Panel builders and electricians keep telling us that stripping wire is what slows them down and tires their wrists. I want a plier-type wire stripper that does the whole job in one squeeze of one hand: hold the wire, cut round the insulation, pull the sleeve off, then reset as the hand relaxes. It must not nick or crush the bare strands, and that includes while it resets. Expect a few hundred strips a day in dry, dusty workshops, on dead wires only.

It has to take the standard copper sizes of 0.5, 0.75, 1, 1.5, 2.5, 4 and 6 mm², up to 5.5 mm over the insulation, and strip to a repeatable length anywhere from 5 to 12 mm. A tight sleeve needs about 60 N to pull off, and that should take no more than 150 N of squeeze at the middle of the grips. Some people will squeeze with 300 N whatever happens, and whatever sets the strip length will get knocks of 100 N in a tool bag. Neither may break it. For smaller hands, keep the open grips within 95 mm, measured at their middle. It should be no longer than 200 mm and no heavier than 400 g.

We plan on 50,000 a year and need to build it for about 9 euros, tooling aside. Cutting edges wear, so a customer should be able to replace them with a screwdriver and a hex key.

The designer's answer:

**What one squeeze has to do**

Holding, cutting, pulling and resetting must follow one another from a single hand movement. A hand at mid-grip works about 63 mm from the pivot, so 300 N is 19 N·m on each handle. The 60 N sleeve is the working load. The awkward case is a wire that refuses to strip while the user keeps squeezing.

**Two halves that swing apart**

The body is two halves on one pivot. One half carries a clamp and the other a pair of blades. In each half a moving jaw or blade slides along the head toward a fixed one, pulled by its own handle through a link. Once a slide can go no further, handle and half act as one lever, and more squeeze swings the halves apart.

The wire lies 54.5 mm from the pivot. The halves open 21.5°, which separates clamp and blades by 2 × 54.5 × sin 10.75° = 20.3 mm. At 40 mm from the pivot the same opening takes 29°. The handles would then need about 8° more between them, some 9 mm of extra hand span, and span is already the tightest target. Moving the wire out to 70 mm makes the tool about 195 mm long and raises the squeeze.

**A spring decides when cutting turns into pulling**

A cam could switch from closing to opening at a fixed handle angle, but a thick wire stops the jaw earlier than a thin one. A closing spring across the halves adapts to the wire instead. It holds the head shut with 1.4 N·m (52 N·mm per degree × 27° of preload). One newton on a slide takes about 30 N·mm at the handle, so jaw and blade bite with 1,400 / 30 = 47 N before the head moves. After that, each newton of sleeve drag adds 54.5 / 30 = 1.8 N of bite, so a tighter sleeve is held harder.

At full opening the closing spring asks 2.5 N·m, the handle spring 60 N × 23 mm = 1.4 N·m and the sleeve 60 N × 54.5 mm = 3.3 N·m. Together that is 7.2 N·m, or 114 N at mid-grip before friction.

**Resetting without touching the strands**

As the hand relaxes, the moment on the handles falls past the closing spring's value before it reaches zero. The head therefore always shuts before the slides open, whatever springs are chosen, and shut blades would run back over the bare strands. So a latch catches the halves near full opening and holds them at 18°, 17 mm apart at the wire, while jaws and blades open. The blade handle then knocks the latch off at about 13.7° of its 15° travel.

The closing spring presses on the latch with 2.34 N·m / 18.6 mm, about 130 N. The latch's step is an arc about its own pin, so this load cannot turn it.

The latch also sets the handle travel. About 12° per handle would let a 5.5 mm wire in and keep the span near 89 mm. But when the head snaps shut in a still hand, it takes 9° from each handle, and 3° leaves the slides only about 1.6 mm open. I choose 15°. That gives 8 mm of slide travel and leaves the jaw 3.2 mm and the blade 2.5 mm open after the snap. It costs hand span.

**Where a 300 N squeeze goes**

At full opening the heels of the handles meet behind the pivot. They take up to 19 N·m / 10.5 mm = 1.8 kN on about 30 mm², some 60 MPa. The slides then carry only the closing spring's share, about 85 N. A wire over about 4 mm thick keeps the heels apart: the halves' shoulders meet first, at 26°, and the slides take the full squeeze.

If the wire stalls the head, the slides see 19 N·m / 30 mm = 630 N. The fixed blade passes this into two milled lugs on its half, not into its screws alone. When the blades shut with no wire, the moving blade's tail meets a milled stop, which spares the knife points.

**Six notches and a grooved jaw**

The blades close to six round holes of 1.3 to 4.0 mm, with 0.5 and 0.75 mm² sharing the smallest. Each notch is half a 90° cone that leaves a knife edge on the flat face, and that face pushes the sleeve. The jaws' teeth have one upright wall, set against the pull. The fixed jaw leans back 2.5° toward the large notches, so thick wires lie nearer their middle.

**A length stop that survives the tool bag**

A clear polycarbonate stop slides on a steel post and is locked by a thumb screw, so the user can see the wire's end. It sets 3 to 15 mm. At the longest setting a 100 N knock at the screw acts 21.7 mm out, which is 2.2 N·m and about 200 MPa in the hollow foot of the post. A knock on the flag's edge twists the post, so its collar has flats that sit in a slot in the guide plate. Its screw alone could work loose.

**Materials and processes at 50,000 a year**

- **Halves:** die-cast aluminium A380, lacquered. Their plates, walls, bosses and spring ribs come out of the die, and only the slide way, stops and holes are machined. They hold roughly 20 cm³ of metal, so zinc would add 70 to 80 g and use up most of the mass margin.
- **Handles:** die-cast ZA-27, a strong zinc alloy. Each hub is only half as thick as its handle, so that both fit on one pivot, and I estimate 200 to 220 MPa in its rounded corners. That is too much for the aluminium.
- **Blades:** O1 tool steel, blanked, milled, hardened to 58 HRC and then ground. Grinding gives the butting edges and backs their accuracy.
- **Jaws:** metal injection moulded 42CrMo4, hardened. The teeth and the corner shape would cost too much to mill.
- **Links, guides and latch:** stamped and hardened.
- **Grips:** moulded TPE, pushed over barbs on the handles. They are no insulation, and a dead-wires-only mark isn't in the model yet.

The 9 euro aim decides one more thing. Handle, grip, link and guide are each a single design used on both sides, so four sets of tools make eight pieces per stripper. Screws, pins, toothed washers and the stop's brass insert are bought in standard sizes.

**Putting it together**

1. Press the catch pin into the clamp half. Build each handle with its link, pin, grip and slide.
2. Lay the clamp drive in its half, then screw on fixed jaw and guide.
3. Fit latch, latch spring and pin in the blade half, then its drive, fixed blade, guide and stop post. Push the fixed blade against its lugs before tightening.
4. Bring the halves together with the handle spring on its pegs, and insert the pivot.
5. Fit the closing spring and its cover, then the length stop and knob.

**Check against the brief**

- **Wire sizes:** open for 0.75, 2.5, 4 and 6 mm². The straight passage is 7.6 mm for 5.5 mm wire. A flexible 6 mm² conductor may measure up to 3.9 mm, and a 3.6 mm hole would cut into it. Its hole is therefore 4.0 mm, which leaves 4.0 − 3.9 = 0.1 mm, and the webs between notches are 0.55 mm wide to make room. A test must show that this notch still cuts deep enough round thinner 6 mm² conductors. The 1.3, 2.4 and 3.0 mm holes only equal the largest flexible 0.75, 2.5 and 4 mm² conductors and must grow.
- **Strip length, 5 to 12 mm:** met, 3 to 15 mm. How closely strips repeat is still to be measured.
- **Squeeze, 150 N:** 114 N before friction; to be tested with friction.
- **Strands unharmed:** not yet met, and to be tested once the latch is changed. After the snap, jaw and blade together leave just what a 5.5 mm wire needs, with no margin, so the latch must trip later. It also needs earlier steps: if the hand relaxes before 18°, the shut blades still run back over the strands.
- **300 N squeeze:** to be tested, both once and over years' worth of squeezes, above all at the handle hubs. Common die-cast zinc yields at about the stress I estimate there and would crack under daily repeats, so the handles are cast in ZA-27, which yields near 370 MPa but needs a cold-chamber machine. Its fatigue strength is only about 145 MPa, so the hubs' life has to be worked out, and their corners thickened if it falls short.
- **100 N knock:** the post's 200 MPa is far below the 640 MPa yield of class 8.8, to which it must be hardened; the clear stop and the slot are to be tested.
- **Open span, 95 mm:** met only as drawn, 2 × (63 × sin 15° + 32 × cos 15°) = 94 mm before play and tolerances. The late reset takes up hand span, so the tangs splay by only 4.5° and the grips' backs lie only 32 mm from the middle line at mid-grip with the jaws just shut; at 34 mm the span would be 98 mm. So close to the limit, the span has to be measured on samples and the grips thinned if it is over, and the finger room left between squeezed grips, 12 mm at the narrowest, has to be tried.
- **Length, 200 mm:** met, 180 mm with the jaws just shut and about 184 mm fully squeezed.
- **Mass, 400 g:** met on a budget of 290 g, to be confirmed by weighing. The drawn volumes come to about 260 g.
- **Replaceable blades:** met. Stop, post, guide and fixed blade unscrew, and the moving blade unhooks from its link. With the clamp half's upper head screw taken out, a 2 mm key reaches the post's screw through its hole.
- **Cost, 9 euros:** not costed. Castings, jaws, blades and assembly have to be priced before release. Shared pieces, near-finished castings and moulded jaws serve it.

Three weak spots remain. The tool is 39.7 mm thick over knob and spring cover, because the closing spring stands high on the back. The latch's step must stay greased to let go reliably, yet workshop dust sticks to grease, so it needs a cover or a dry coating. The handle spring is a wearing part: I estimate about 50,000 strokes, roughly a year at 200 strips a day, and it can be changed by hand. The buyer has yet to be asked whether that will do; if not, it needs a less stressed spring.

design.py (build123d, millimetres) builds the pieces and their assembly, and ends with product, the parts list, where each made piece names the folder of its shop programs. Its other words: bodies: what moves as one, the first standing still; joins: how the copies of a body hold; joints: a tree, each at 0 in the pose drawn; after: joints that move first; holds_by: the pair that keeps a setting, or hand, or load; stops: copies that meet at the end of a range; loops: pins that close a linkage; followers: pushed along until they touch; springs: their two ends; order: each copy with the way it comes from, and how far; show: about six seconds of the product at work; stands: false if it is held, hung or bolted down; comes_out: pulls right out; yearly: how many are made in a year; spec: the ratings, loads, sizes and flows of such a product. Part 1 of 2:

FILE: design.py
import math
from functools import cache

from build123d import *


# x and y count from the pivot, z from the middle of the handles. A corner is (x, y) or (x, y, radius).

# Body halves
TIP, FRONT = -74.5, -38.5  # where the back plate and the front plate begin
FLANK = [(TIP - 1, 10.3), (-32, 17.3), (1, 34)]  # three points of the hollow flank
SHOULDER_R, TIP_R, PLATE_EDGE_R = 12.5, 2.5, 0.8
PLATE_OUT, PLATE_IN = 7.8, 4.7  # faces of the plates at the seam
PLATE_MID = (PLATE_OUT + PLATE_IN) / 2
DRAFT, CORE_DRAFT = 1, 2
SWING = 21.5  # the head opens until the handles' heels meet, which keeps the rest of the squeeze off links, slides and halves
SHOULDER_SWING, SHOULDER_END = 26, 11.2  # a thick wire in the jaws opens it further, at most until the halves' shoulders meet
WALL, WALL_EDGE_R, HEAD_TOP = 4.5, 0.5, 18
WINDOW, WINDOW_FLOOR = (-64.6, -50), -1.4
TIP_CHAMFER = (4, 3)
FIN_T, FIN_MID, FIN_END = 3.7, (-32, 10.4), -23
HEEL_STOP_TOP = 0.5  # a rib at the tip stops the bar of the open slide
WALL_END, WEB_T, WEB_END = -38, 1.4, -22.5  # a thin web passes the link's eye
TAIL_STOP_TOP, WAY_STOCK, WAY_R = -1.15, 0.5, 2  # a block under the link, milled with the slide's way, stops the shut slide and spares the knife points
PAD_END, PAD_TOP, PAD_ABOVE = -15, -3.4, 2.8  # pads on the plates seat the latch and catch pins
ANCHOR_X, ANCHOR_FLARE, ANCHOR_LIP, ANCHOR_GROOVE = (-31, -26), 1, 0.9, 0.5  # a grooved rib on the back holds each leg of the closing spring
LUG_R, LUG_ROOM, LUG_PLAY = 6, 6.35, 0.15  # the clamp half's lugs lie under the bosses
BOSS_R, BOSS_TOP, BOSS_FLAT = 11, 10, 4
ARBOR_R, ARBOR_END = 8.6, -12.6  # the back boss carries the closing spring
BORE, PRESS = 5, 0.03  # the pivot's bores; holes for pins are reamed undersize
SCREWS = [(-46.3, 9.5), (-41.6, 1.9)]  # x and z
M3, M3_PITCH, M3_CLEAR = 3, 0.5, 3.2
SETTING_HOLE = 3.4  # fixed blade and jaw are pushed onto their stops before the screws are tightened
M3_CORE = M3 - M3_PITCH
HEAD_SCREW, COVER_SCREW, POST_SCREW = 10, 6, 16  # lengths; the screws are of class 8.8
SUNK_HEAD, COUNTERSINK = 6.72, 6.8  # ISO 10642 M3: the post's screw enters from the seam

# Handles and links
HANDLE_T, HUB_R, HUB_PLAY = 9, 8, 0.05
HUB_ROOM, HUB_BLEND_R, HUB_ROOT_R = 0.9, 10, 0.8  # the hub carries the heel's load into the arm through round corners
HEEL = Vector(12.3, 0).rotate(Axis.Z, SWING / 2)
FORK, FORK_SLOT, FORK_ROOT = (-7, 23.8), 2.3, (-1.8, 15.3)
SEAT = (20, 19)  # middle of the spring's seat
PEG_D, PEG_LENGTH, PEG_TAPER = 8.8, 7, 4  # guides the end of the spring
TANG_START, TANG_END, TANG_END_T = 26, 99, 6.4
TANG_OUT, TANG_IN = [(18.5, 27.7), (TANG_END, 31.5)], [(TANG_START, SEAT[1]), (TANG_END, 26.7)]  # they splay only a little, for a small hand's span
TANG_ANGLE = 4.5
BARBS, BARB_H, BARB_LENGTH = (50, 85), 0.4, 8  # rings of saw-tooth section that sink into the grip and keep it on
HANDLE = [(-2.5, 0), (0, 0), (HEEL.X, HEEL.Y, 0.5), (8.2, SEAT[1], 1.5), TANG_IN[0], (*TANG_IN[1], 1), (*TANG_OUT[1], 1), (*TANG_OUT[0], 10), (6, 29.1, 50), (-13.3, 27.8, 4.4)]
RECESS = [(-3.4, 10.9, 0.8), (7.2, 10.9, 1), (5.8, 20.9, 2), (TANG_START, 20.9), (80, 26.5, 0.8), (80, 28.7, 0.8), (18.5, 25.7, 10), (6, 27.1, 30), (0.5, 26.7, 1), (0.5, 13.3, 1), (-4.3, 13.3, 0.8)]
HANDLE_WEB = 4.6
SPREAD = 15  # each handle springs this much further open, so far that the slides stay open while the head snaps shut
LINK_T, LINK_R, LINK_TAIL_R, LINK_PIN, LINK_PIN_LENGTH, LINK_PLAY = 2, 4.2, 3.35, 4, 8, 0.1

GRIP = [(20, 16.8, 33.3, 13), (23, 16.8, 31.5, 13), (27, 16.8, 30.5, 13), (32, 16.9, 30.2, 13), (39, 17.4, 30.6, 13), (46, 18, 31.4, 13), (53, 18.6, 31.9, 13), (60, 19.2, 32, 13), (67, 20, 32, 13),
        (74, 20.8, 32.4, 12.8), (81, 21.6, 32.9, 12.6), (88, 22.8, 33.8, 12.4), (94, 24.2, 35.2, 12.2), (98.5, 25.7, 36.7, 12), (102, 27.4, 37.1, 11.6), (104.3, 29.1, 36.4, 10.4), (105.7, 31.3, 34.9, 7)]
GRIP_EDGE_R, GRIP_MOUTH, GRIP_SQUEEZE = 2.5, [(20.2, 29.5), (26.2, 17)], 0.1
GROOVES, GROOVE_START, GROOVE_PITCH, GROOVE_R, GROOVE_DEPTH, GROOVE_ARC = 20, 31.3, 3.35, 0.95, 0.75, 22

# Blades, jaws and guides, drawn in x and z
FIXED_T, SLIDE_T, JAW_T, GUIDE_T = 2.8, 2.7, 2.55, 3  # the moving blade is ground; the moving jaw is not, and has more play
SLIDE_Y, GUIDE_Y, GUIDE_OUT = WALL + FIXED_T / 2, WALL + FIXED_T, WALL + FIXED_T + GUIDE_T
WALL_LEAN = WALL * math.tan(math.radians(CORE_DRAFT))
CUT_LINE, JAW_LINE, JAW_FACE, SLIDE_HEEL, FIXED_END = -54.5, -53.1, -54.1, -66.5, -38.8  # JAW_LINE: the fixed jaw's face; JAW_FACE: the moving jaw's
JAW_LEAN = 2.5  # the fixed jaw falls back toward the large notches, so that thick wires lie in their middle
BAR_BOTTOM, BAR_TOP, BAR_PLAY, BAR_END_R = -5.2, -1.2, 0.1, 2.2  # the slides' bars run under the fixed blade and jaw
BLADE_ROOT_R, JAW_ROOT_R = 1, 2
TAIL, TAIL_D, TAIL_TOP, TAIL_ROOT_R = -27, 2.5, 4.4, 0.3  # the round peg that the link's eye takes
TAIL_END = TAIL + 1.5
NOTCHES = [1.3, 1.6, 1.9, 2.4, 3.0, 4.0]  # for standard conductors of 0.5 to 0.75, 1, 1.5, 2.5, 4 and 6 mm2
NOTCH_MARGIN, NOTCH_WEB = 0.8, 0.55
NOTCH_Z = [HEAD_TOP - NOTCH_MARGIN - sum(NOTCHES[:i]) - i * NOTCH_WEB - d / 2 for i, d in enumerate(NOTCHES)]
SLIDE_BACK = -62.5
BAR_HEEL = -64.6  # the bar ends short of the heel, which passes over the rib at the tip
BAR = [(SLIDE_HEEL, HEEL_STOP_TOP + 2.5, 1.5), (BAR_HEEL, HEEL_STOP_TOP + 0.5, 1.5), (BAR_HEEL, BAR_BOTTOM, BAR_END_R), (TAIL_END, BAR_BOTTOM, BAR_END_R), (TAIL_END, BAR_TOP)]
FIXED_BOTTOM = BAR_TOP + BAR_PLAY
MOVING_BLADE = [*BAR, (CUT_LINE, BAR_TOP, BLADE_ROOT_R), (CUT_LINE, HEAD_TOP), (SLIDE_BACK, HEAD_TOP, 2), (SLIDE_HEEL, 14, 2)]
FIXED_BACK = -42
FIXED_BLADE = [(CUT_LINE, BAR_TOP + BLADE_ROOT_R), (CUT_LINE + 1.5, FIXED_BOTTOM), (FIXED_END, FIXED_BOTTOM, 0.6), (FIXED_END, 8.5, 2), (FIXED_BACK, 11, 2), (FIXED_BACK, HEAD_TOP, 2), (CUT_LINE, HEAD_TOP)]
# Two lugs on the wall, milled with the tail stop, take the cut from the fixed blade's ground back: face, rear, bottom and top
BACK_STOPS, BACK_STOP_H = [(FIXED_BACK, WALL_END - 0.2, 12, 15.5), (FIXED_END, FRONT + 1, 4.8, 7.6)], 2
MOVING_JAW = [*BAR, (JAW_FACE, BAR_TOP, JAW_ROOT_R), (JAW_FACE, HEAD_TOP), (SLIDE_BACK, HEAD_TOP, 1), (SLIDE_BACK, 16.2, 0.6), (-64.7, 16.2, 1.5), (SLIDE_HEEL, 13, 1.5)]
JAW_WALL, JAW_EDGE_R, LIP_T, LIP_END, CAP_END, CAP_PLAY = 2.7, 1.8, 2.3, 0.9, 0.2, 0.3
TEETH, TEETH_START, TOOTH_PITCH, TOOTH_DEPTH, TOOTH_LAND = 3, 1.7, 1, 0.4, 0.25
# Between the plates the guide ends in two prongs astride the link, which take the link's side pull off the slide's tail
PRONG_END, PRONG_ROOT, PRONG_OUT, PRONG_IN, GUIDE_R = -25.3, -38.6, 4.8, 1.5, 1.45
PRONGS = [(x, z, GUIDE_R) for x, z in ((PRONG_END, -PRONG_OUT), (PRONG_END, -PRONG_IN), (PRONG_ROOT, -PRONG_IN), (PRONG_ROOT, PRONG_IN), (PRONG_END, PRONG_IN), (PRONG_END, PRONG_OUT), (FRONT, PRONG_OUT))]
GUIDE = [(-71.5, -PRONG_OUT, GUIDE_R), *PRONGS, (-42.2, 7.3, 2), (-42.2, 16.5, 3.6), (-50.4, 16.5, 3.6), (-50.4, -1.2, GUIDE_R), (-65, -1.2, GUIDE_R), (-65, 11, 2), (-67, 13.8, 1.5), (-71.5, 13.8, 2)]
WASHER_D, WASHER_T, WASHER_TEETH = 6, 0.4, 6  # DIN 6797, its twisted teeth pressed flat

LINK_LENGTH = math.dist(FORK, (TAIL, SLIDE_Y))
LINK_EYES = [(TAIL_D + LINK_PLAY, (-LINK_LENGTH / 2, 0)), (LINK_PIN + LINK_PLAY, (LINK_LENGTH / 2, 0))]
# The link tapers to a small eye, which clears the fixed blade or jaw when the slide is open
LINK = [(i * (LINK_LENGTH / 2 + r), k * (r + i * r * (LINK_R - LINK_TAIL_R) / LINK_LENGTH), r - 0.05) for i, k, r in ((-1, -1, LINK_TAIL_R), (1, -1, LINK_R), (1, 1, LINK_R), (-1, 1, LINK_TAIL_R))]
LINK_ANGLE = math.degrees(math.atan2(FORK[1] - SLIDE_Y, FORK[0] - TAIL))
FORK_OPEN = Vector(FORK).rotate(Axis.Z, SPREAD)
TRAVEL = TAIL - FORK_OPEN.X + math.sqrt(LINK_LENGTH**2 - (FORK_OPEN.Y - SLIDE_Y) ** 2)
LINK_SWING = SPREAD + LINK_ANGLE - math.degrees(math.asin((FORK_OPEN.Y - SLIDE_Y) / LINK_LENGTH))
WAY_START = BAR_HEEL - TRAVEL + 0.1

# Latch for the delayed return
LATCH_AT, CATCH_AT, PIN_D, PIN_END = (-18.6, 3.5), (-20.6, -3.5), 3, -7.6
LATCH_PIN_LENGTH, CATCH_PIN_LENGTH, LATCH_BORE_TOP = 12, 8, 5
LATCH_T, LATCH_Z, LATCH_HOLE, LATCH_R, LATCH_LIFT, LATCH_DROP = 1.5, PAD_TOP, 3.2, 0.8, 5, 10.5
LATCH_HOLD, LATCH_TRIP = 18, 13.7  # the head's angle when the catch pin rests on the step, and the blade handle's when the step lets go
# The step is an arc about the latch's pin, so that the catch pin's load cannot turn the latch; its nose, middle and root lie STEP_ARC apart
STEP_R, STEP_NOSE, STEP_ARC = (Vector(CATCH_AT).rotate(Axis.Z, LATCH_HOLD) - Vector(LATCH_AT)).length - PIN_D / 2, -0.5, 8
STEP = [Vector(0, -STEP_R / math.cos(math.radians(STEP_ARC / 2))).rotate(Axis.Z, STEP_NOSE + i * STEP_ARC) for i in range(3)]
# About its pin: the edge that the catch pin rides, the step, the finger, and the tail that the blade handle strikes squarely
LATCH = [(-3.5, -0.5, 6), (-0.6, -5.5, 3), *((p.X, p.Y, r) for p, r in zip(STEP, (LATCH_R, STEP_R, LATCH_R))), (5.9, -15.1, LATCH_R), (7.6, -13.15, LATCH_R),
         (3.3, -4, 10), (3.3, 4, 10), (1, 20.2, LATCH_R), (-1.7, 18.7, LATCH_R)]

# Springs
COIL_D, COIL_WIRE, COIL_TURNS, COIL_FREE = 12, 1.4, 15, 58
# The closing spring holds the head shut with 1.4 N m, until jaw and blade bite with 47 N; from there each newton of the sleeve's drag adds 1.8 N to their bite
CLOSER_WIRE, CLOSER_R, CLOSER_TURNS, CLOSER_PITCH, CLOSER_Z, CLOSER_PRELOAD, CLOSER_TIP = 2.8, 11, 2, 2.85, -9.3, 27, (-33, 8.5)
CLOSER_ENDS = [(CLOSER_TIP[0], -CLOSER_TIP[1]), CLOSER_TIP]  # the legs cross, so that opening winds the coil tighter
TRIP_WIRE, TRIP_R, TRIP_TURNS, TRIP_PITCH, TRIP_BEND, TRIP_PRELOAD = 0.7, 2.1, 4, 0.72, 1, 50  # drops the latch; wound close, it also keeps the latch on its pad
TRIP_Z = LATCH_Z + LATCH_T + 0.75
TRIP_ENDS, TRIP_HOOK = [(4.95, -6.7), (-6, -1.58)], LATCH_Z + 0.1  # a hook over the latch's edge, a leg on the web

# Pivot and spring cover
PIVOT_D, PIVOT_AF, PIVOT_HEAD, PIVOT_END, PIVOT_THREAD, PIVOT_DRILLED = 4.95, 7, 2.8, ARBOR_END - 0.2, 6, 8
COVER_D, COVER_T, COVER_DEPTH, COVER_BEND = 24, 0.8, 5.7, 1.6  # a cup that carries on the arbor, with a flange that keeps the coil on
LIFT = COVER_T + COVER_DEPTH - PIVOT_END

# Length stop
POST_D, POST_LENGTH = 5, 23.2
POST_AF, FLATS_START = 4, 7.2  # two flats key the stop
COLLAR_D, COLLAR_T, POST_THREAD, POST_DRILLED = 7, 1.2, 8, 9.5
COLLAR_AF, SLOT_W, SLOT_DEPTH = 5.2, 5.3, 1  # the collar's flats lie in a slot across the guide, so that the post cannot turn on its screw
POST = [(0, -SLOT_DEPTH), (COLLAR_D / 2, -SLOT_DEPTH), (COLLAR_D / 2, COLLAR_T), (POST_D / 2, COLLAR_T), (POST_D / 2, POST_LENGTH, 0.4), (0, POST_LENGTH)]
TICKS, TICK_W, TICK_DEPTH = (5, 10, 15), 0.4, 0.15  # strip lengths, read at the carrier's face
FLAG_Y, FLAG_T, FLAG_X, FLAG_Z = 14, 2.8, (-62, -50), (-0.5, 17)
TICK_PLACES = [strip + FLAG_T - GUIDE_T for strip in TICKS]
CARRIER_Y, CARRIER_END, CARRIER_R, CARRIER_TOP, CARRIER_FLARE, STOP_PLAY = FLAG_Y + FLAG_T, 28.5, 5.3, 16.2, 1.2, 0.2
KEY_Y = FLAG_Y + FLATS_START + STOP_PLAY  # from here outward the stop's bore has the flats
KNOB_Y, KNOB_D, KNOB_H, KNOB_RIBS, KNOB_SKIN, KNOB_SCREW = 23.7, 9, 3.7, 18, 0.8, 6
NUT_D, NUT_T, NUT_TOP = 4, 4, CARRIER_TOP - 0.2  # the nut is a knurled brass insert M3, pressed in hot, which spreads the knob's thrust through the solid carrier
BOLT_AF, BOLT_HEAD = 5.5, 2  # ISO 4017 M3, inside the knob
KNOB_Z = SCREWS[0][1] + POST_AF / 2 + KNOB_SCREW  # underside of the screw's head


def tan(degrees):
    return math.tan(math.radians(degrees))


def polar(radius, degrees):
    return radius * math.cos(math.radians(degrees)), radius * math.sin(math.radians(degrees))


def winding(first, last, radius, turns):
    """Two legs from these points meet a clockwise coil about the origin: the angle of entry, the angle wound, and the legs' lengths."""
    enter, leave = (math.degrees(math.atan2(y, x) + way * math.acos(radius / math.hypot(x, y))) for (x, y), way in ((first, -1), (last, 1)))
    return enter, (enter - leave) % 360 + 360 * turns, [math.sqrt(x**2 + y**2 - radius**2) for x, y in (first, last)]


CLOSER_ENTER, CLOSER_WRAP, CLOSER_LEGS = winding(*CLOSER_ENDS, CLOSER_R, CLOSER_TURNS)
CLOSER_LOW = CLOSER_Z - CLOSER_PITCH * CLOSER_WRAP / 360  # height of the blade half's leg
TRIP_ENTER, TRIP_WRAP, TRIP_LEGS = winding(*TRIP_ENDS, TRIP_R, TRIP_TURNS)
TRIP_TOP = TRIP_Z + TRIP_PITCH * TRIP_WRAP / 360


def outline(corners):
    with BuildSketch() as sketch:
        Polygon(*[c[:2] for c in corners], align=None)
        for x, y, radius in (c for c in corners if len(c) == 3):
            fillet(sketch.vertices().sort_by_distance((x, y, 0))[0], radius)
    return sketch.sketch


def along_x(corners):
    """A long prism whose section is given in y and z."""
    with BuildPart() as prism:
        with BuildSketch(Plane.YZ):
            add(outline(corners))
        extrude(amount=120, both=True)
    return prism.part


def plate_section(up):
    """A plate thins away from the seam, for draft."""
    spans = (-LUG_R - 1, 0, 35)
    return along_x([*((y, up * (PLATE_OUT - abs(y) * tan(DRAFT))) for y in spans), *((y, up * (PLATE_IN + abs(y) * tan(CORE_DRAFT))) for y in spans[::-1])])


def plate(start, up):
    """The front (up = 1) or back (up = -1) plate of a half."""
    shoulder = polar(SHOULDER_END, SHOULDER_SWING / 2)
    with BuildPart() as part:
        with BuildSketch() as plan:
            with BuildLine():
                ThreePointArc(*FLANK)
                Polyline(FLANK[2], shoulder, polar(LUG_R + LUG_PLAY, SHOULDER_SWING / 2), (LUG_R, 0), (FLANK[0][0], 0), FLANK[0])
            make_face()
            Polygon((TIP - 2, 0), (start, 0), (start + 30 * tan(CORE_DRAFT), 30), (TIP - 2, 30), align=None, mode=Mode.SUBTRACT)
            fillet(plan.vertices().sort_by(Axis.Y)[-1], SHOULDER_R)
            fillet(plan.vertices().sort_by(Axis.X)[1], TIP_R)
        extrude(amount=PLATE_OUT + 1, both=True)
        add(plate_section(up), mode=Mode.INTERSECT)
        fillet([e for e in part.faces().sort_by(Axis.Z)[-1 if up > 0 else 0].edges() if e.center().Y > shoulder[1]], PLATE_EDGE_R)
    return part.part


def upright(sketch, thickness, edge=0):
    """A wall that stands on the seam, toward +y; the sketch is in x and z."""
    with BuildPart() as part:
        with BuildSketch(Plane.XZ):
            add(sketch)
        extrude(amount=thickness, taper=CORE_DRAFT)
        if edge:
            fillet(part.faces().sort_by(Axis.Y)[0].edges(), edge)
        mirror(about=Plane.XZ, mode=Mode.REPLACE)
    return part.part


def anchor(leg_z):
    """The rib for a leg of the closing spring; its grooved face runs along the leg."""
    end, r = leg_z - CLOSER_WIRE / 2 - ANCHOR_LIP, CLOSER_WIRE / 2
    rib = outline([(ANCHOR_X[0] - ANCHOR_FLARE, -PLATE_MID), (ANCHOR_X[0], end, 0.8), (ANCHOR_X[1], end, 0.8), (ANCHOR_X[1] + ANCHOR_FLARE, -PLATE_MID)])
    with BuildPart() as part:
        add(upright(rib, CLOSER_TIP[1]))
        with BuildSketch(Plane((*CLOSER_TIP, leg_z), x_dir=polar(-1, -CLOSER_ENTER), z_dir=polar(1, 90 - CLOSER_ENTER))):
            Circle(r)
            with Locations((ANCHOR_GROOVE - r, 0)):
                Rectangle(10, 30, align=(Align.MIN, Align.CENTER))
        extrude(amount=15, both=True, mode=Mode.SUBTRACT)
    return part.part


def half(seat_top, leg_z):
    """What both halves share, on the +y side of the seam. seat_top: height of the wall behind the fixed blade or jaw."""
    wall = outline([(TIP, -PLATE_MID), (WALL_END, -PLATE_MID), (WALL_END, seat_top), (WINDOW[1], seat_top, 0.8), (WINDOW[1], WINDOW_FLOOR, 0.3), (WINDOW[0], WINDOW_FLOOR, 0.3),
                    (WINDOW[0], HEAD_TOP, 0.8), (TIP + TIP_CHAMFER[0], HEAD_TOP, 2), (TIP, HEAD_TOP - TIP_CHAMFER[1], 1)])
    web = outline([(FRONT - 1, -PLATE_MID), (WEB_END, -PLATE_MID), (WEB_END, PLATE_MID), (FRONT - 1, PLATE_MID)])
    tail = TAIL_END - WAY_STOCK
    tail_stop = outline([(tail, -PLATE_MID), (PAD_END, -PLATE_MID), (PAD_END, PAD_TOP, 0.8), (WEB_END, PAD_TOP), (WEB_END, TAIL_STOP_TOP, 0.5), (tail, TAIL_STOP_TOP)])
    heel = BAR_HEEL - TRAVEL + WALL_LEAN
    heel_stop = outline([(TIP, -PLATE_MID), (heel, -PLATE_MID), (heel, HEEL_STOP_TOP, 0.8), (TIP, HEEL_STOP_TOP)])
    with BuildSketch() as fin:
        with BuildLine():
            ThreePointArc((FRONT, HEAD_TOP), FIN_MID, (FIN_END, PLATE_OUT - 0.2))
            Polyline((FIN_END, PLATE_OUT - 0.2), (FIN_END, PLATE_MID), (FRONT, PLATE_MID), (FRONT, HEAD_TOP))
        make_face()
        fillet(fin.vertices().sort_by(Axis.Y)[-1], 0.6)
    with BuildPart() as part:
        add(plate(TIP, -1))
        add(upright(wall, WALL, WALL_EDGE_R))
        add(plate(FRONT, 1))
        add(upright(fin.sketch, FIN_T, 0.4))
        add(upright(web, WEB_T))
        add([upright(stop, WALL + JAW_T) for stop in (heel_stop, tail_stop)])
        add(anchor(leg_z))
    return part.part

@cache
def clamp_casting():
    with BuildPart() as lugs:
        Cylinder(LUG_R, 3 * PLATE_OUT)
        split(bisect_by=Plane.XZ, keep=Keep.TOP)
        add(plate_section(1) + plate_section(-1), mode=Mode.INTERSECT)
    with BuildPart() as part:
        add(half(HEAD_TOP - JAW_WALL - CAP_PLAY, CLOSER_Z))
        add(lugs)
        mirror(about=Plane.XZ, mode=Mode.REPLACE)
    return part.part

def lug_room():
    """What the clamp half needs between the blade half's bosses."""
    reach = 2 * BOSS_R
    with BuildPart() as room:
        with BuildSketch():
            Polygon((-reach, 0), (-reach, -reach), (reach, -reach), polar(reach, SHOULDER_SWING / 2), (0, 0), align=None)
            Circle(LUG_ROOM)
        extrude(amount=BOSS_TOP, both=True)
        add(along_x([(y, up * (PLATE_OUT + LUG_PLAY - y * tan(DRAFT))) for y, up in ((-reach, 1), (reach, 1), (reach, -1), (-reach, -1))]), mode=Mode.INTERSECT)
    return room.part


@cache
def blade_casting():
    root, fall = PLATE_OUT - 1, BOSS_R * tan(DRAFT)
    with BuildPart() as boss:
        Cylinder(BOSS_R, 3 * BOSS_TOP)
        # The boss runs out into its own plate
        add(along_x([(-2 * BOSS_R, root), (-2 * BOSS_R, BOSS_TOP - 2 * fall), (0, BOSS_TOP), (BOSS_FLAT + 2, BOSS_TOP - (BOSS_FLAT + 2) * tan(DRAFT), 10), (BOSS_R + 1, root + 0.2), (BOSS_R + 1, root)]), mode=Mode.INTERSECT)
    with BuildPart() as arbor:
        Cylinder(ARBOR_R, -3 * ARBOR_END)
        add(along_x([(-BOSS_R, -root), (-BOSS_R, ARBOR_END + fall), (0, ARBOR_END), (BOSS_R, ARBOR_END + fall), (BOSS_R, -root)]), mode=Mode.INTERSECT)
    with BuildPart() as part:
        add(half(HEAD_TOP, CLOSER_LOW))
        add([boss.part, arbor.part])
        add(upright(outline([(WEB_END - 1, PAD_ABOVE, 0.8), (PAD_END, PAD_ABOVE, 0.8), (PAD_END, PLATE_MID), (WEB_END - 1, PLATE_MID)]), WALL + JAW_T))
        for face, rear, low, high in BACK_STOPS:
            add(upright(outline([(face - WAY_STOCK, low, 0.5), (rear, low, 0.5), (rear, high, 0.5), (face - WAY_STOCK, high, 0.5)]), WALL + BACK_STOP_H))
        add(lug_room(), mode=Mode.SUBTRACT)
    return part.part


def machined_half(casting, side, pin, pin_top):
    with BuildPart() as part:
        add(casting)
        with BuildSketch(Plane.XZ.offset(-side * WALL)):
            add(outline([(WAY_START, BAR_BOTTOM, WAY_R), (TAIL_END, BAR_BOTTOM, WAY_R), (TAIL_END, 0), (WAY_START, 0)]))
        extrude(amount=-side * FLANK[2][1], mode=Mode.SUBTRACT)
        Hole(BORE / 2)
        with BuildSketch(Plane.XZ):
            with Locations(*SCREWS):
                Circle(M3 / 2)
        extrude(amount=WALL, both=True, mode=Mode.SUBTRACT)
        with BuildSketch(Plane.XY.offset(pin_top)):
            with Locations(pin):
                Circle((PIN_D - PRESS) / 2)
        extrude(amount=-2 * PLATE_OUT, mode=Mode.SUBTRACT)
    return part.part


def make_clamp_half():
    return machined_half(clamp_casting(), -1, CATCH_AT, 0)


def make_blade_half():
    with BuildPart() as part:
        add(machined_half(blade_casting(), 1, LATCH_AT, LATCH_BORE_TOP))
        with Locations(Plane.XZ), Locations(SCREWS[0]):
            CounterSinkHole(SETTING_HOLE / 2, COUNTERSINK / 2, WALL, 90)
        for face, _, low, high in BACK_STOPS:
            with Locations((face, WALL, low)):
                Box(WAY_R, FIXED_T, high - low, align=(Align.MAX, Align.MIN, Align.MIN), mode=Mode.SUBTRACT)
    return part.part


def tang_thickness(x):
    return HANDLE_T + (TANG_END_T - HANDLE_T) * (x - GRIP[0][0]) / (TANG_END - GRIP[0][0])


def tang_section(x, more):
    """The tang's section in y and z, larger by more all round, with draft from the middle plane."""
    inner, outer, z = between(TANG_IN, x) - more, between(TANG_OUT, x) + more, tang_thickness(x) / 2 + more
    lean = z * tan(DRAFT)
    return outline([(inner, 0), (inner + lean, -z), (outer - lean, -z), (outer, 0), (outer - lean, z), (inner + lean, z)])


def fork_slot(reach=15):
    """The slot widens toward the nose, for draft."""
    with BuildPart() as slot:
        with BuildSketch(Plane.YZ.offset(FORK_ROOT[0])):
            with Locations((FORK_ROOT[1], 0)):
                Rectangle(20, FORK_SLOT, align=(Align.MIN, Align.CENTER))
        extrude(amount=-reach, taper=-DRAFT)
    return slot.part


@cache
def handle_casting():
    with BuildPart() as recess:
        with BuildSketch(Plane.XY.offset(HANDLE_T / 2)):
            add(outline(RECESS))
        extrude(amount=(HANDLE_WEB - HANDLE_T) / 2, taper=2 * CORE_DRAFT)
        fillet(recess.faces().sort_by(Axis.Z)[0].edges(), 0.5)
    with BuildPart() as part:
        with BuildSketch() as plan:
            add(outline(HANDLE))
            Circle(HUB_R)
            fillet(plan.vertices().sort_by_distance((-HUB_R, HUB_R))[0], HUB_BLEND_R)
            fillet(plan.vertices().sort_by_distance(HEEL.normalized() * HUB_R)[0], HUB_ROOT_R)
        extrude(amount=HANDLE_T / 2, taper=DRAFT)
        mirror(about=Plane.XY)
        with BuildSketch(Plane.XZ):
            ends = [(-20, HANDLE_T), (GRIP[0][0], HANDLE_T / 2), (TANG_END + 1, tang_thickness(TANG_END + 1) / 2)]
            Polygon(*ends, *[(x, -z) for x, z in ends[::-1]], align=None)
        extrude(amount=50, both=True, mode=Mode.INTERSECT)
        for x in BARBS:
            with BuildSketch(Plane.YZ.offset(x)):
                add(tang_section(x, BARB_H))
            with BuildSketch(Plane.YZ.offset(x + BARB_LENGTH)):
                add(tang_section(x + BARB_LENGTH, -BARB_H))
            loft()
        add(recess, mode=Mode.SUBTRACT)
        mirror(recess.part, about=Plane.XY, mode=Mode.SUBTRACT)
        # Half of the hub gives way to the other handle
        with BuildSketch(Plane.XZ):
            room = HUB_R + HUB_ROOM
            add(outline([(0, 0), (room, 0, HUB_ROOT_R), (room + HANDLE_T * tan(CORE_DRAFT), HANDLE_T), (0, HANDLE_T)]))
        revolve(axis=Axis.Z, mode=Mode.SUBTRACT)
        add(fork_slot(), mode=Mode.SUBTRACT)
        with BuildSketch(Plane.XZ.offset(-SEAT[1] - 0.5)):
            with Locations((SEAT[0], 0)):
                Circle(PEG_D / 2)
        extrude(amount=PEG_LENGTH + 0.5, taper=PEG_TAPER)
    return part.part


def make_handle():
    with BuildPart() as part:
        add(handle_casting())
        Hole(BORE / 2)
        with Locations(FORK):
            Hole((LINK_PIN - PRESS) / 2)
    return part.part


def between(points, x):
    (x0, y0), (x1, y1) = next((pair for pair in zip(points, points[1:]) if x <= pair[1][0]), points[-2:])
    return y0 + (y1 - y0) * (x - x0) / (x1 - x0)


def grip_bore(start=GRIP[0][0] - 1):
    with BuildPart() as bore:
        for x in (start, TANG_END):
            inner, outer = between(TANG_IN, x), between(TANG_OUT, x)
            with BuildSketch(Plane.YZ.offset(x)):
                with Locations(((inner + outer) / 2, 0)):
                    Rectangle(outer - inner - 2 * GRIP_SQUEEZE, tang_thickness(x) - 2 * GRIP_SQUEEZE)
        loft()
    return bore.part


@cache
def make_grip():
    with BuildPart() as part:
        for x, inner, outer, thickness in GRIP:
            z, radius = thickness / 2, min(GRIP_EDGE_R, (outer - inner) / 3)
            lean = z * tan(CORE_DRAFT)
            with BuildSketch(Plane.YZ.offset(x)):
                add(outline([(inner, 0), (inner + lean, -z, radius), (outer - lean, -z, radius), (outer, 0), (outer - lean, z, radius), (inner + lean, z, radius)]))
        loft()
        split(bisect_by=Plane((GRIP[-1][0] - 0.1, GRIP[-1][1]), z_dir=polar(-1, TANG_ANGLE)))
        with BuildSketch():
            Polygon((GRIP_MOUTH[0][0], 40), GRIP_MOUTH[0], GRIP_MOUTH[1], (GRIP_MOUTH[1][0], 10), (10, 10), (10, 40), align=None)
        extrude(amount=HANDLE_T, both=True, taper=-DRAFT, mode=Mode.SUBTRACT)
        back = [(row[0], row[2]) for row in GRIP]
        with Locations(*[((x := GROOVE_START + i * GROOVE_PITCH), between(back, x) + GROOVE_R - GROOVE_DEPTH - GROOVE_ARC) for i in range(GROOVES)]):
            Torus(GROOVE_ARC, GROOVE_R, rotation=(0, 90, 0), mode=Mode.SUBTRACT)
        add(grip_bore(), mode=Mode.SUBTRACT)
    return part.part


def make_link():
    with BuildPart() as part:
        with BuildSketch():
            add(outline(LINK))
            for d, at in LINK_EYES:
                with Locations(at):
                    Circle(d / 2, mode=Mode.SUBTRACT)
        extrude(amount=LINK_T)
    return part.part


def slide(corners, thickness):
    """A slide with its round tail peg; z runs through its thickness."""
    with BuildPart() as part:
        with BuildSketch(Plane.XY.offset(thickness / 2)):
            r = TAIL + TAIL_D / 2
            add(outline([(TAIL, BAR_TOP - 1), (r + 1, BAR_TOP - 1), (r + 1, BAR_TOP), (r, BAR_TOP, TAIL_ROOT_R), (r, TAIL_TOP), (TAIL, TAIL_TOP)]))
        revolve(axis=Axis((TAIL, 0, thickness / 2), (0, 1, 0)))
        with Locations((TAIL_END, 0, 0)):
            Box(10, 2 * HEAD_TOP, thickness, align=(Align.MAX, Align.CENTER, Align.MIN), mode=Mode.INTERSECT)
        with BuildSketch():
            add(outline(corners))
        extrude(amount=thickness)
    return part.part


def notched(blank):
    """Each notch is half a cone of 90 degrees, which leaves a knife edge on the face z = 0."""
    with BuildPart() as part:
        add(blank)
        for d, z in zip(NOTCHES, NOTCH_Z):
            with Locations((CUT_LINE, z, 0)):
                Cone(d / 2, d / 2 + FIXED_T, FIXED_T, align=(Align.CENTER, Align.CENTER, Align.MIN), rotation=(0, 0, 90), mode=Mode.SUBTRACT)
    return part.part


def make_moving_blade():
    return notched(slide(MOVING_BLADE, SLIDE_T))


def screwed_plate(corners, thickness, hole):
    with BuildPart() as part:
        with BuildSketch():
            add(outline(corners))
            with Locations(*SCREWS):
                Circle(hole / 2, mode=Mode.SUBTRACT)
        extrude(amount=thickness)
    return part.part


def make_fixed_blade():
    return notched(screwed_plate(FIXED_BLADE, FIXED_T, SETTING_HOLE))


def make_guide():
    with BuildPart() as part:
        add(screwed_plate(GUIDE, GUIDE_T, M3_CLEAR))
        with Locations(SCREWS[0]):
            Box(2 * COLLAR_D, SLOT_W, 2 * SLOT_DEPTH, mode=Mode.SUBTRACT)
    return part.part


def teeth(way):
    """The gaps between the teeth of a face at x = 0; their upright walls face away from the blades. way: the side on which the jaw lies."""
    with BuildPart() as gaps:
        with BuildSketch(Plane.XZ):
            with Locations(*[(0, TEETH_START + i * TOOTH_PITCH) for i in range(TEETH)]):
                Polygon((-way, 0), (way * TOOTH_DEPTH, 0), (0, TOOTH_PITCH - TOOTH_LAND), (-way, TOOTH_PITCH - TOOTH_LAND), align=None)
        extrude(amount=2 * HEAD_TOP, both=True)
    return gaps.part


def make_moving_jaw():
    """z counts from the seam outward."""
    inside, outside, back = SLIDE_Y - JAW_T / 2, SLIDE_Y + JAW_T / 2, JAW_FACE - LIP_T
    with BuildPart() as part:
        with BuildSketch(Plane.XY.offset(inside)):
            Polygon((back, BAR_TOP), (JAW_FACE + 1, BAR_TOP), (JAW_FACE + 1, HEAD_TOP), (back, HEAD_TOP), align=None)
        extrude(amount=LIP_END - inside, taper=DRAFT)
        split(bisect_by=Plane.YZ.offset(JAW_FACE), keep=Keep.BOTTOM)
        add(Pos(JAW_FACE, 0) * teeth(-1), mode=Mode.SUBTRACT)
        with Locations((0, 0, inside)):
            add(slide(MOVING_JAW, JAW_T))
        # The round outer edge ends above the root
        with BuildSketch(Plane.XZ.offset(-BAR_TOP - JAW_ROOT_R - 1)):
            add(outline([(JAW_FACE, inside), (JAW_FACE + 1, inside), (JAW_FACE + 1, outside + 1), (back, outside + 1), (back, outside), (JAW_FACE, outside, JAW_EDGE_R)]))
        extrude(amount=-HEAD_TOP, mode=Mode.SUBTRACT)
    return part.part


def make_fixed_jaw():
    """A corner piece that caps the clamp half's wall and bears on its end; z counts from the seam outward."""
    inner_x, inner_y = WINDOW[1] + WALL_LEAN, HEAD_TOP - JAW_WALL
    with BuildPart() as part:
        with BuildSketch(Plane.XY.offset(WALL)):
            add(outline([(JAW_LINE - 1, FIXED_BOTTOM), (FIXED_END, FIXED_BOTTOM, 0.6), (FIXED_END, HEAD_TOP, 0.6), (JAW_LINE - 1, HEAD_TOP)]))
            with Locations(*SCREWS):
                Circle(SETTING_HOLE / 2, mode=Mode.SUBTRACT)
        extrude(amount=FIXED_T)
        with BuildSketch(Plane.XY.offset(WALL)):
            add(outline([(JAW_LINE - 1, FIXED_BOTTOM), (inner_x, FIXED_BOTTOM), (inner_x, inner_y, 0.4), (FIXED_END, inner_y), (FIXED_END, HEAD_TOP, 0.6), (JAW_LINE - 1, HEAD_TOP)]))
        extrude(amount=CAP_END - WALL, taper=CORE_DRAFT)
        split(bisect_by=Plane((JAW_LINE, HEAD_TOP), z_dir=polar(1, JAW_LEAN)))
        add(Pos(JAW_LINE, HEAD_TOP) * Rot(0, 0, JAW_LEAN) * teeth(1), mode=Mode.SUBTRACT)
    return part.part


def make_latch():
    with BuildPart() as part:
        with BuildSketch():
            add(outline(LATCH))
            Circle(LATCH_HOLE / 2, mode=Mode.SUBTRACT)
        extrude(amount=LATCH_T)
    return part.part


def make_handle_spring():
    with BuildPart() as part:
        with BuildSketch():
            Circle(COIL_D / 2)
            Circle(COIL_D / 2 - COIL_WIRE, mode=Mode.SUBTRACT)
        extrude(amount=2 * SEAT[1])
    return part.part


def torsion_spring(ends, wire, radius, turns, rise, z, hook=None):
    """The coil starts at height z and climbs by rise each turn. hook: the height of its tip and its radius, if the first leg has one."""
    enter, wrap, _ = winding(*ends, radius, turns)
    coil = Edge.make_helix(abs(rise), abs(rise) * wrap / 360, radius, (0, 0, z), (0, 0, rise), lefthand=rise > 0)
    coil = coil.rotate(Axis.Z, enter - math.degrees(math.atan2((coil @ 0).Y, (coil @ 0).X)))
    with BuildPart() as part:
        with BuildLine() as path:
            leg = FilletPolyline((*ends[0], hook[0]), (*ends[0], z), coil @ 0, radius=hook[1]) if hook else Line((*ends[0], z), coil @ 0)
            add(coil)
            Line(coil @ 1, (*ends[1], (coil @ 1).Z))
        with BuildSketch(Plane(leg @ 0, z_dir=leg % 0)):
            Circle(wire / 2)
        sweep(path=path.wire())
    return part.part


def make_closing_spring():
    return torsion_spring(CLOSER_ENDS, CLOSER_WIRE, CLOSER_R, CLOSER_TURNS, -CLOSER_PITCH, CLOSER_Z)


def make_latch_spring():
    return torsion_spring(TRIP_ENDS, TRIP_WIRE, TRIP_R, TRIP_TURNS, TRIP_PITCH, TRIP_Z, (TRIP_HOOK, TRIP_BEND))


def hexagon(across_flats, height, chamfer_both=False):
    """A hexagon with its corners turned off, on z = 0."""
    r, corner = across_flats / 2, across_flats / math.sqrt(3) + 0.1
    drop = (corner - r) * tan(30)
    with BuildPart() as part:
        with BuildSketch(Plane.XZ):
            Polygon((0, 0), *([(r - 0.1, 0), (corner, drop)] if chamfer_both else [(corner, 0)]), (corner, height - drop), (r - 0.1, height), (0, height), align=None)
        revolve(axis=Axis.Z)
        with BuildSketch():
            RegularPolygon(r, 6, major_radius=False)
        extrude(amount=height, mode=Mode.INTERSECT)
    return part.part


def tapped_hole(thread, drilled):
    """Half the section of a blind M3 hole that rises from the origin."""
    return outline([(0, 0), (M3 / 2, 0), (M3 / 2, thread), (M3_CORE / 2, thread), (M3_CORE / 2, drilled), (0, drilled + M3_CORE / 2 / tan(59))])


def make_pivot():
    with BuildPart() as part:
        with BuildSketch(Plane.XY.offset(PIVOT_END)):
            Circle(PIVOT_D / 2)
        extrude(amount=BOSS_TOP - PIVOT_END)
        chamfer(part.edges().sort_by(Axis.Z)[0], 0.25)
        with Locations((0, 0, BOSS_TOP)):
            add(hexagon(PIVOT_AF, PIVOT_HEAD))
        with BuildSketch(Plane.XZ.shift_origin((0, 0, PIVOT_END))):
            add(tapped_hole(PIVOT_THREAD, PIVOT_DRILLED))
        revolve(axis=Axis.Z, mode=Mode.SUBTRACT)
    return part.part


def cover_faces(start, end):
    """The cover's hollow face and the face toward the coil, from the middle outward."""
    wide = COVER_BEND + COVER_T
    return ([(start, COVER_DEPTH), (ARBOR_R - COVER_T, COVER_DEPTH, COVER_BEND), (ARBOR_R - COVER_T, 0, wide), (end, 0)],
            [(start, COVER_DEPTH + COVER_T), (ARBOR_R, COVER_DEPTH + COVER_T, wide), (ARBOR_R, COVER_T, COVER_BEND), (end, COVER_T)])


def make_spring_cover():
    hollow, outer = cover_faces(M3_CLEAR / 2, COVER_D / 2)
    with BuildPart() as part:
        with BuildSketch(Plane.XZ):
            add(outline(hollow + outer[::-1]))
        revolve(axis=Axis.Z)
    return part.part

def make_stop_post():
    with BuildPart() as part:
        with BuildSketch(Plane.XZ):
            add(outline(POST))
            with Locations(POST[0]):
                add(tapped_hole(POST_THREAD, POST_DRILLED), mode=Mode.SUBTRACT)
            with Locations(*[(POST_D / 2, z) for z in TICK_PLACES]):
                Rectangle(2 * TICK_DEPTH, TICK_W, mode=Mode.SUBTRACT)
        revolve(axis=Axis.Z)
        Box(2 * COLLAR_D, COLLAR_AF, 3 * POST_LENGTH, mode=Mode.INTERSECT)
        with Locations((0, 0, FLATS_START)), GridLocations(0, POST_AF + POST_D, 1, 2):
            Box(COLLAR_D, POST_D, POST_LENGTH, align=(Align.CENTER, Align.CENTER, Align.MIN), mode=Mode.SUBTRACT)
    return part.part


def round_bore():
    with BuildPart() as bore:
        with BuildSketch(Plane.XZ.offset(-KEY_Y)):
            with Locations(SCREWS[0]):
                Circle((POST_D + STOP_PLAY) / 2)
        extrude(amount=KEY_Y - CARRIER_Y, taper=-DRAFT / 2)
    return bore.part


def make_length_stop():
    (x, z), r = SCREWS[0], CARRIER_R
    lean = (CARRIER_END - CARRIER_Y) * tan(DRAFT)
    with BuildPart() as part:
        for y, flare, less in ((CARRIER_Y, CARRIER_FLARE, 0), (CARRIER_END, 0, lean)):
            with BuildSketch(Plane.XZ.offset(-y)):
                add(outline([(x - r - flare + less, z - r + less, 4), (x + r - less, z - r + less, 4), (x + r - less, CARRIER_TOP - less, 1.5), (x - r - flare + less, CARRIER_TOP - less, 1.5)]))
        loft()
        with BuildSketch(Plane.XZ.offset(-CARRIER_Y)):
            add(outline([(FLAG_X[i], FLAG_Z[k], 0.8) for i, k in ((0, 0), (1, 0), (1, 1), (0, 1))]))
        extrude(amount=FLAG_T, taper=DRAFT)
        add(round_bore(), mode=Mode.SUBTRACT)
        with BuildSketch(Plane.XZ.offset(-KEY_Y)):
            with Locations((x, z)):
                Circle((POST_D + STOP_PLAY) / 2)
                Rectangle(2 * POST_D, POST_AF + STOP_PLAY, mode=Mode.INTERSECT)
        extrude(amount=KEY_Y - CARRIER_END, taper=-DRAFT / 2, mode=Mode.SUBTRACT)
        with BuildSketch(Plane.XY.offset(z)):
            with Locations((x, KNOB_Y)):
                Circle(NUT_D / 2)
        extrude(amount=CARRIER_TOP, mode=Mode.SUBTRACT)
    return part.part


def make_knob_screw():
    with BuildPart() as part:
        add(hexagon(BOLT_AF, BOLT_HEAD, True))
        Cylinder(M3 / 2, KNOB_SCREW, align=(Align.CENTER, Align.CENTER, Align.MAX))
        chamfer(part.edges().sort_by(Axis.Z)[0], 0.35)
    return part.part


def make_knob():
    with BuildPart() as part:
        with BuildSketch(Plane.XY.offset(-KNOB_SKIN)):
            Circle(KNOB_D / 2)
        extrude(amount=KNOB_H, taper=DRAFT)
        fillet(part.edges().sort_by(Axis.Z)[-1], 0.8)
        with Locations((0, 0, -KNOB_SKIN)), PolarLocations(KNOB_D / 2 + 0.05, KNOB_RIBS, 180 / KNOB_RIBS):
            Cone(0.42, 0.5, KNOB_H, align=(Align.CENTER, Align.CENTER, Align.MIN), mode=Mode.SUBTRACT)
        add(make_knob_screw(), mode=Mode.SUBTRACT)
    return part.part


def make_nut():
    with BuildPart() as part:
        Cylinder(NUT_D / 2, NUT_T, align=(Align.CENTER, Align.CENTER, Align.MAX))
        Hole(M3 / 2)
    return part.part


def make_screw(length):
    """Pan head with a cross recess, ISO 7045 M3."""
    with BuildPart() as part:
        Cylinder(2.8, 2.4, align=(Align.CENTER, Align.CENTER, Align.MIN))
        fillet(part.edges().sort_by(Axis.Z)[-1], 1.3)
        Cylinder(M3 / 2, length, align=(Align.CENTER, Align.CENTER, Align.MAX))
        chamfer(part.edges().sort_by(Axis.Z)[0], 0.35)
        with BuildSketch(Plane.XY.offset(2.4)):
            Rectangle(2.8, 0.7)
            Rectangle(0.7, 2.8)
        extrude(amount=-1.5, mode=Mode.SUBTRACT)
    return part.part


def make_post_screw():
    """Countersunk socket screw, ISO 10642 M3."""
    with BuildPart() as part:
        Cone(M3 / 2, SUNK_HEAD / 2, (SUNK_HEAD - M3) / 2, align=(Align.CENTER, Align.CENTER, Align.MAX))
        Cylinder(M3 / 2, POST_SCREW, align=(Align.CENTER, Align.CENTER, Align.MAX))
        chamfer(part.edges().sort_by(Axis.Z)[0], 0.3)
        with BuildSketch():
            RegularPolygon(1, 6, major_radius=False)
        extrude(amount=-1.3, mode=Mode.SUBTRACT)
    return part.part


def make_lock_washer():
    with BuildPart() as part:
        with BuildSketch():
            Circle(WASHER_D / 2)
            Circle(M3_CLEAR / 2, mode=Mode.SUBTRACT)
            with PolarLocations(WASHER_D / 2, WASHER_TEETH):
                Rectangle(1.2, 0.9, mode=Mode.SUBTRACT)
        extrude(amount=WASHER_T)
    return part.part


def make_pin(d, length):
    with BuildPart() as part:
        Cylinder(d / 2, length, align=(Align.CENTER, Align.CENTER, Align.MIN))
        chamfer(part.edges().filter_by(GeomType.CIRCLE), d / 10)
    return part.part


if __name__ == "__main__":
    up = Pos(0, 0, LIFT)
    far, near = up * Pos(0, 0, -HUB_PLAY), up * Pos(0, 0, HUB_PLAY) * Rot(180, 0, 0)

    def flat(y):
        """For a piece drawn in x and z, whose own z runs from y toward the clamp side."""
        return up * Pos(0, y, 0) * Rot(90, 0, 0)

    def outward(screw, y):
        return up * Pos(screw[0], y, screw[1]) * Rot(-math.copysign(90, y), 0, 0)

    heads = [(SCREWS[0], -1), (SCREWS[1], -1), (SCREWS[1], 1)]
    handle, grip, link, guide, washer = make_handle(), make_grip(), make_link(), make_guide(), make_lock_washer()
    link_pin, screw = make_pin(LINK_PIN, LINK_PIN_LENGTH), make_screw(HEAD_SCREW)
    assembly = Compound(children=[
        up * make_clamp_half(),  # Clamp half-1
        up * make_blade_half(),  # Blade half-1
        *[place * handle for place in (near, far)],  # Handle
        *[place * grip for place in (near, far)],  # Grip
        *[up * Pos((FORK[0] + TAIL) / 2, s * (FORK[1] + SLIDE_Y) / 2, -LINK_T / 2) * Rot(0, 0, s * LINK_ANGLE) * link for s in (-1, 1)],  # Link
        *[up * Pos(FORK[0], s * FORK[1], -LINK_PIN_LENGTH / 2) * link_pin for s in (-1, 1)],  # Link pin
        flat(0) * make_moving_jaw(),  # Moving jaw-1
        flat(0) * make_fixed_jaw(),  # Fixed jaw-1
        flat(SLIDE_Y + SLIDE_T / 2) * make_moving_blade(),  # Moving blade-1
        flat(GUIDE_Y) * make_fixed_blade(),  # Fixed blade-1
        *[flat(y) * guide for y in (-GUIDE_Y, GUIDE_OUT)],  # Guide
        *[outward(at, s * GUIDE_OUT) * washer for at, s in heads],  # Lock washer
        *[outward(at, s * (GUIDE_OUT + WASHER_T)) * screw for at, s in heads],  # Head screw
        outward(SCREWS[0], GUIDE_OUT) * make_stop_post(),  # Stop post-1
        flat((COUNTERSINK - SUNK_HEAD) / 2) * Pos(SCREWS[0]) * make_post_screw(),  # Post screw-1
        up * make_length_stop(),  # Length stop-1
        up * Pos(SCREWS[0][0], KNOB_Y, NUT_TOP) * make_nut(),  # Stop nut-1
        up * Pos(SCREWS[0][0], KNOB_Y, KNOB_Z) * make_knob_screw(),  # Knob screw-1
        up * Pos(SCREWS[0][0], KNOB_Y, KNOB_Z) * make_knob(),  # Knob-1
        up * make_pivot(),  # Pivot-1
        Pos(0, 0, 0) * make_spring_cover(),  # Spring cover-1
        Pos(0, 0, COVER_DEPTH - WASHER_T) * washer,  # Lock washer-4
        Pos(0, 0, COVER_DEPTH - WASHER_T) * Rot(180, 0, 0) * make_screw(COVER_SCREW),  # Cover screw-1
        up * Pos(*SEAT, 0) * Rot(90, 0, 0) * make_handle_spring(),  # Handle spring-1
        up * Pos(*LATCH_AT, LATCH_Z) * make_latch(),  # Latch-1
        up * Pos(*LATCH_AT, PIN_END) * make_pin(PIN_D, LATCH_PIN_LENGTH),  # Latch pin-1
        up * Pos(*CATCH_AT, PIN_END) * make_pin(PIN_D, CATCH_PIN_LENGTH),  # Catch pin-1
        up * Pos(*LATCH_AT, 0) * make_latch_spring(),  # Latch spring-1
        up * make_closing_spring(),  # Closing spring-1
    ])


def spot(x, y, z=0):
    return [x, y, z + LIFT]


def drive(name, n, slide_copy, side):
    """Handle, link, grip and slide, put together before they go into their half."""
    return {"group": name, "steps": [
        {"put": [f"Handle-{n}"]},
        {"put": [f"Link-{n}"], "from": [-1, 0, 0], "travel": 20},
        {"put": [f"Link pin-{n}"], "from": [0, 0, 1], "travel": 12},
        {"put": [f"Grip-{n}"], "from": [*polar(1, side * TANG_ANGLE), 0], "travel": 85},
        {"put": [slide_copy], "from": [0, 0, -1], "travel": 30}]}


def linkage(name, on, side):
    return [{"name": f"{name} handle", "type": "hinge", "on": on, "moves": f"{name} handle", "at": spot(0, 0), "axis": [0, 0, side], "range": [0, SPREAD], "holds_by": "hand", "posed": True},
            {"name": f"{name} link", "type": "hinge", "on": f"{name} handle", "moves": f"{name} link", "at": spot(FORK[0], side * FORK[1]), "axis": [0, 0, side], "range": [-LINK_SWING, 0]},
            {"name": f"{name} slide", "type": "slide", "on": on, "moves": f"{name} slide", "at": spot(TAIL, side * SLIDE_Y, BAR_TOP), "axis": [-1, 0, 0], "range": [0, TRAVEL]}]


BLACK, STEEL = "#1c1c1e paint", "blackened steel"
NEAR, FAR, ABOVE, BELOW = [0, -1, 0], [0, 1, 0], [0, 0, 1], [0, 0, -1]
product = {
    "name": "Compound-action wire stripper, 180 mm",
    "yearly": 50000,
    "stands": False,
    "pieces": {
        "Clamp half": {"folder": "clamp_half", "material": "aluminium A380", "finish": BLACK},
        "Blade half": {"folder": "blade_half", "material": "aluminium A380", "finish": BLACK},
        "Handle": {"folder": "handle", "material": "zinc ZA-27", "finish": BLACK},
        "Grip": {"folder": "grip", "material": "TPE", "finish": "#c4141e plastic"},
        "Link": {"folder": "link", "material": "case-hardening steel 16MnCr5", "finish": STEEL},
        "Moving jaw": {"folder": "moving_jaw", "material": "alloy steel 42CrMo4", "finish": STEEL},
        "Fixed jaw": {"folder": "fixed_jaw", "material": "alloy steel 42CrMo4", "finish": STEEL},
        "Moving blade": {"folder": "moving_blade", "material": "tool steel O1", "finish": "#6b5a3c steel"},
        "Fixed blade": {"folder": "fixed_blade", "material": "tool steel O1", "finish": "#6b5a3c steel"},
        "Guide": {"folder": "guide", "material": "steel C45", "finish": STEEL},
        "Stop post": {"folder": "stop_post", "material": "bolt steel 23MnB4", "finish": STEEL},
        "Length stop": {"folder": "length_stop", "material": "PC", "finish": "clear"},
        "Knob": {"folder": "knob", "material": "PA6", "finish": "black plastic"},
        "Pivot": {"folder": "pivot", "material": "bolt steel 23MnB4", "finish": "chrome"},
        "Spring cover": {"folder": "spring_cover", "material": "steel DC01", "finish": STEEL},
        "Latch": {"folder": "latch", "material": "case-hardening steel 16MnCr5", "finish": STEEL},
        "Handle spring": {"folder": "handle_spring", "material": "spring steel", "finish": "#5e4a3c steel"},
        "Closing spring": {"folder": "closing_spring", "material": "spring steel", "finish": STEEL},
        "Latch spring": {"folder": "latch_spring", "material": "spring steel", "finish": STEEL},
        "Link pin": {"bought": f"ISO2338 {LINK_PIN}x{LINK_PIN_LENGTH}"},
        "Latch pin": {"bought": f"ISO2338 {PIN_D}x{LATCH_PIN_LENGTH}"},
        "Catch pin": {"bought": f"hardened dowel pin {PIN_D} m6 x {CATCH_PIN_LENGTH}, steel, ISO 8734", "material": "hardened steel, 60 HRC", "finish": "ground steel", "grams": 0.44},
        "Head screw": {"bought": f"ISO7045 M3x{HEAD_SCREW}", "finish": "chrome"},
        "Cover screw": {"bought": f"ISO7045 M3x{COVER_SCREW}"},
        "Post screw": {"bought": f"ISO10642 M3x{POST_SCREW}", "finish": STEEL},
        "Knob screw": {"bought": f"ISO4017 M3x{KNOB_SCREW}"},
        "Stop nut": {"bought": f"INSERT M3x{NUT_T}"},
        "Lock washer": {"bought": "toothed lock washer DIN 6797 A 3.2", "material": "spring steel", "finish": "chrome", "grams": 0.05},
    },
    "bodies": {
        "clamp half": ["Clamp half-1"],
        "blade half": ["Blade half-1", "Fixed blade-1", "Guide-2", "Lock washer-3", "Head screw-3", "Stop post-1", "Post screw-1", "Latch pin-1", "Latch spring-1"],
        "clamp handle": ["Handle-1", "Grip-1", "Link pin-1"],
        "blade handle": ["Handle-2", "Grip-2", "Link pin-2"],
        "clamp link": ["Link-1"],
        "blade link": ["Link-2"],
        "clamp slide": ["Moving jaw-1"],
        "blade slide": ["Moving blade-1"],
        "latch": ["Latch-1"],
        "length stop": ["Length stop-1", "Stop nut-1"],
        "knob": ["Knob-1", "Knob screw-1"],
    },
    "joins": [*[[f"{piece}-{n}", f"Handle-{n}", "press"] for piece in ("Grip", "Link pin") for n in (1, 2)],
              ["Catch pin-1", "Clamp half-1", "press"], ["Latch pin-1", "Blade half-1", "press"], ["Stop nut-1", "Length stop-1", "press"], ["Knob-1", "Knob screw-1", "overmould"]],
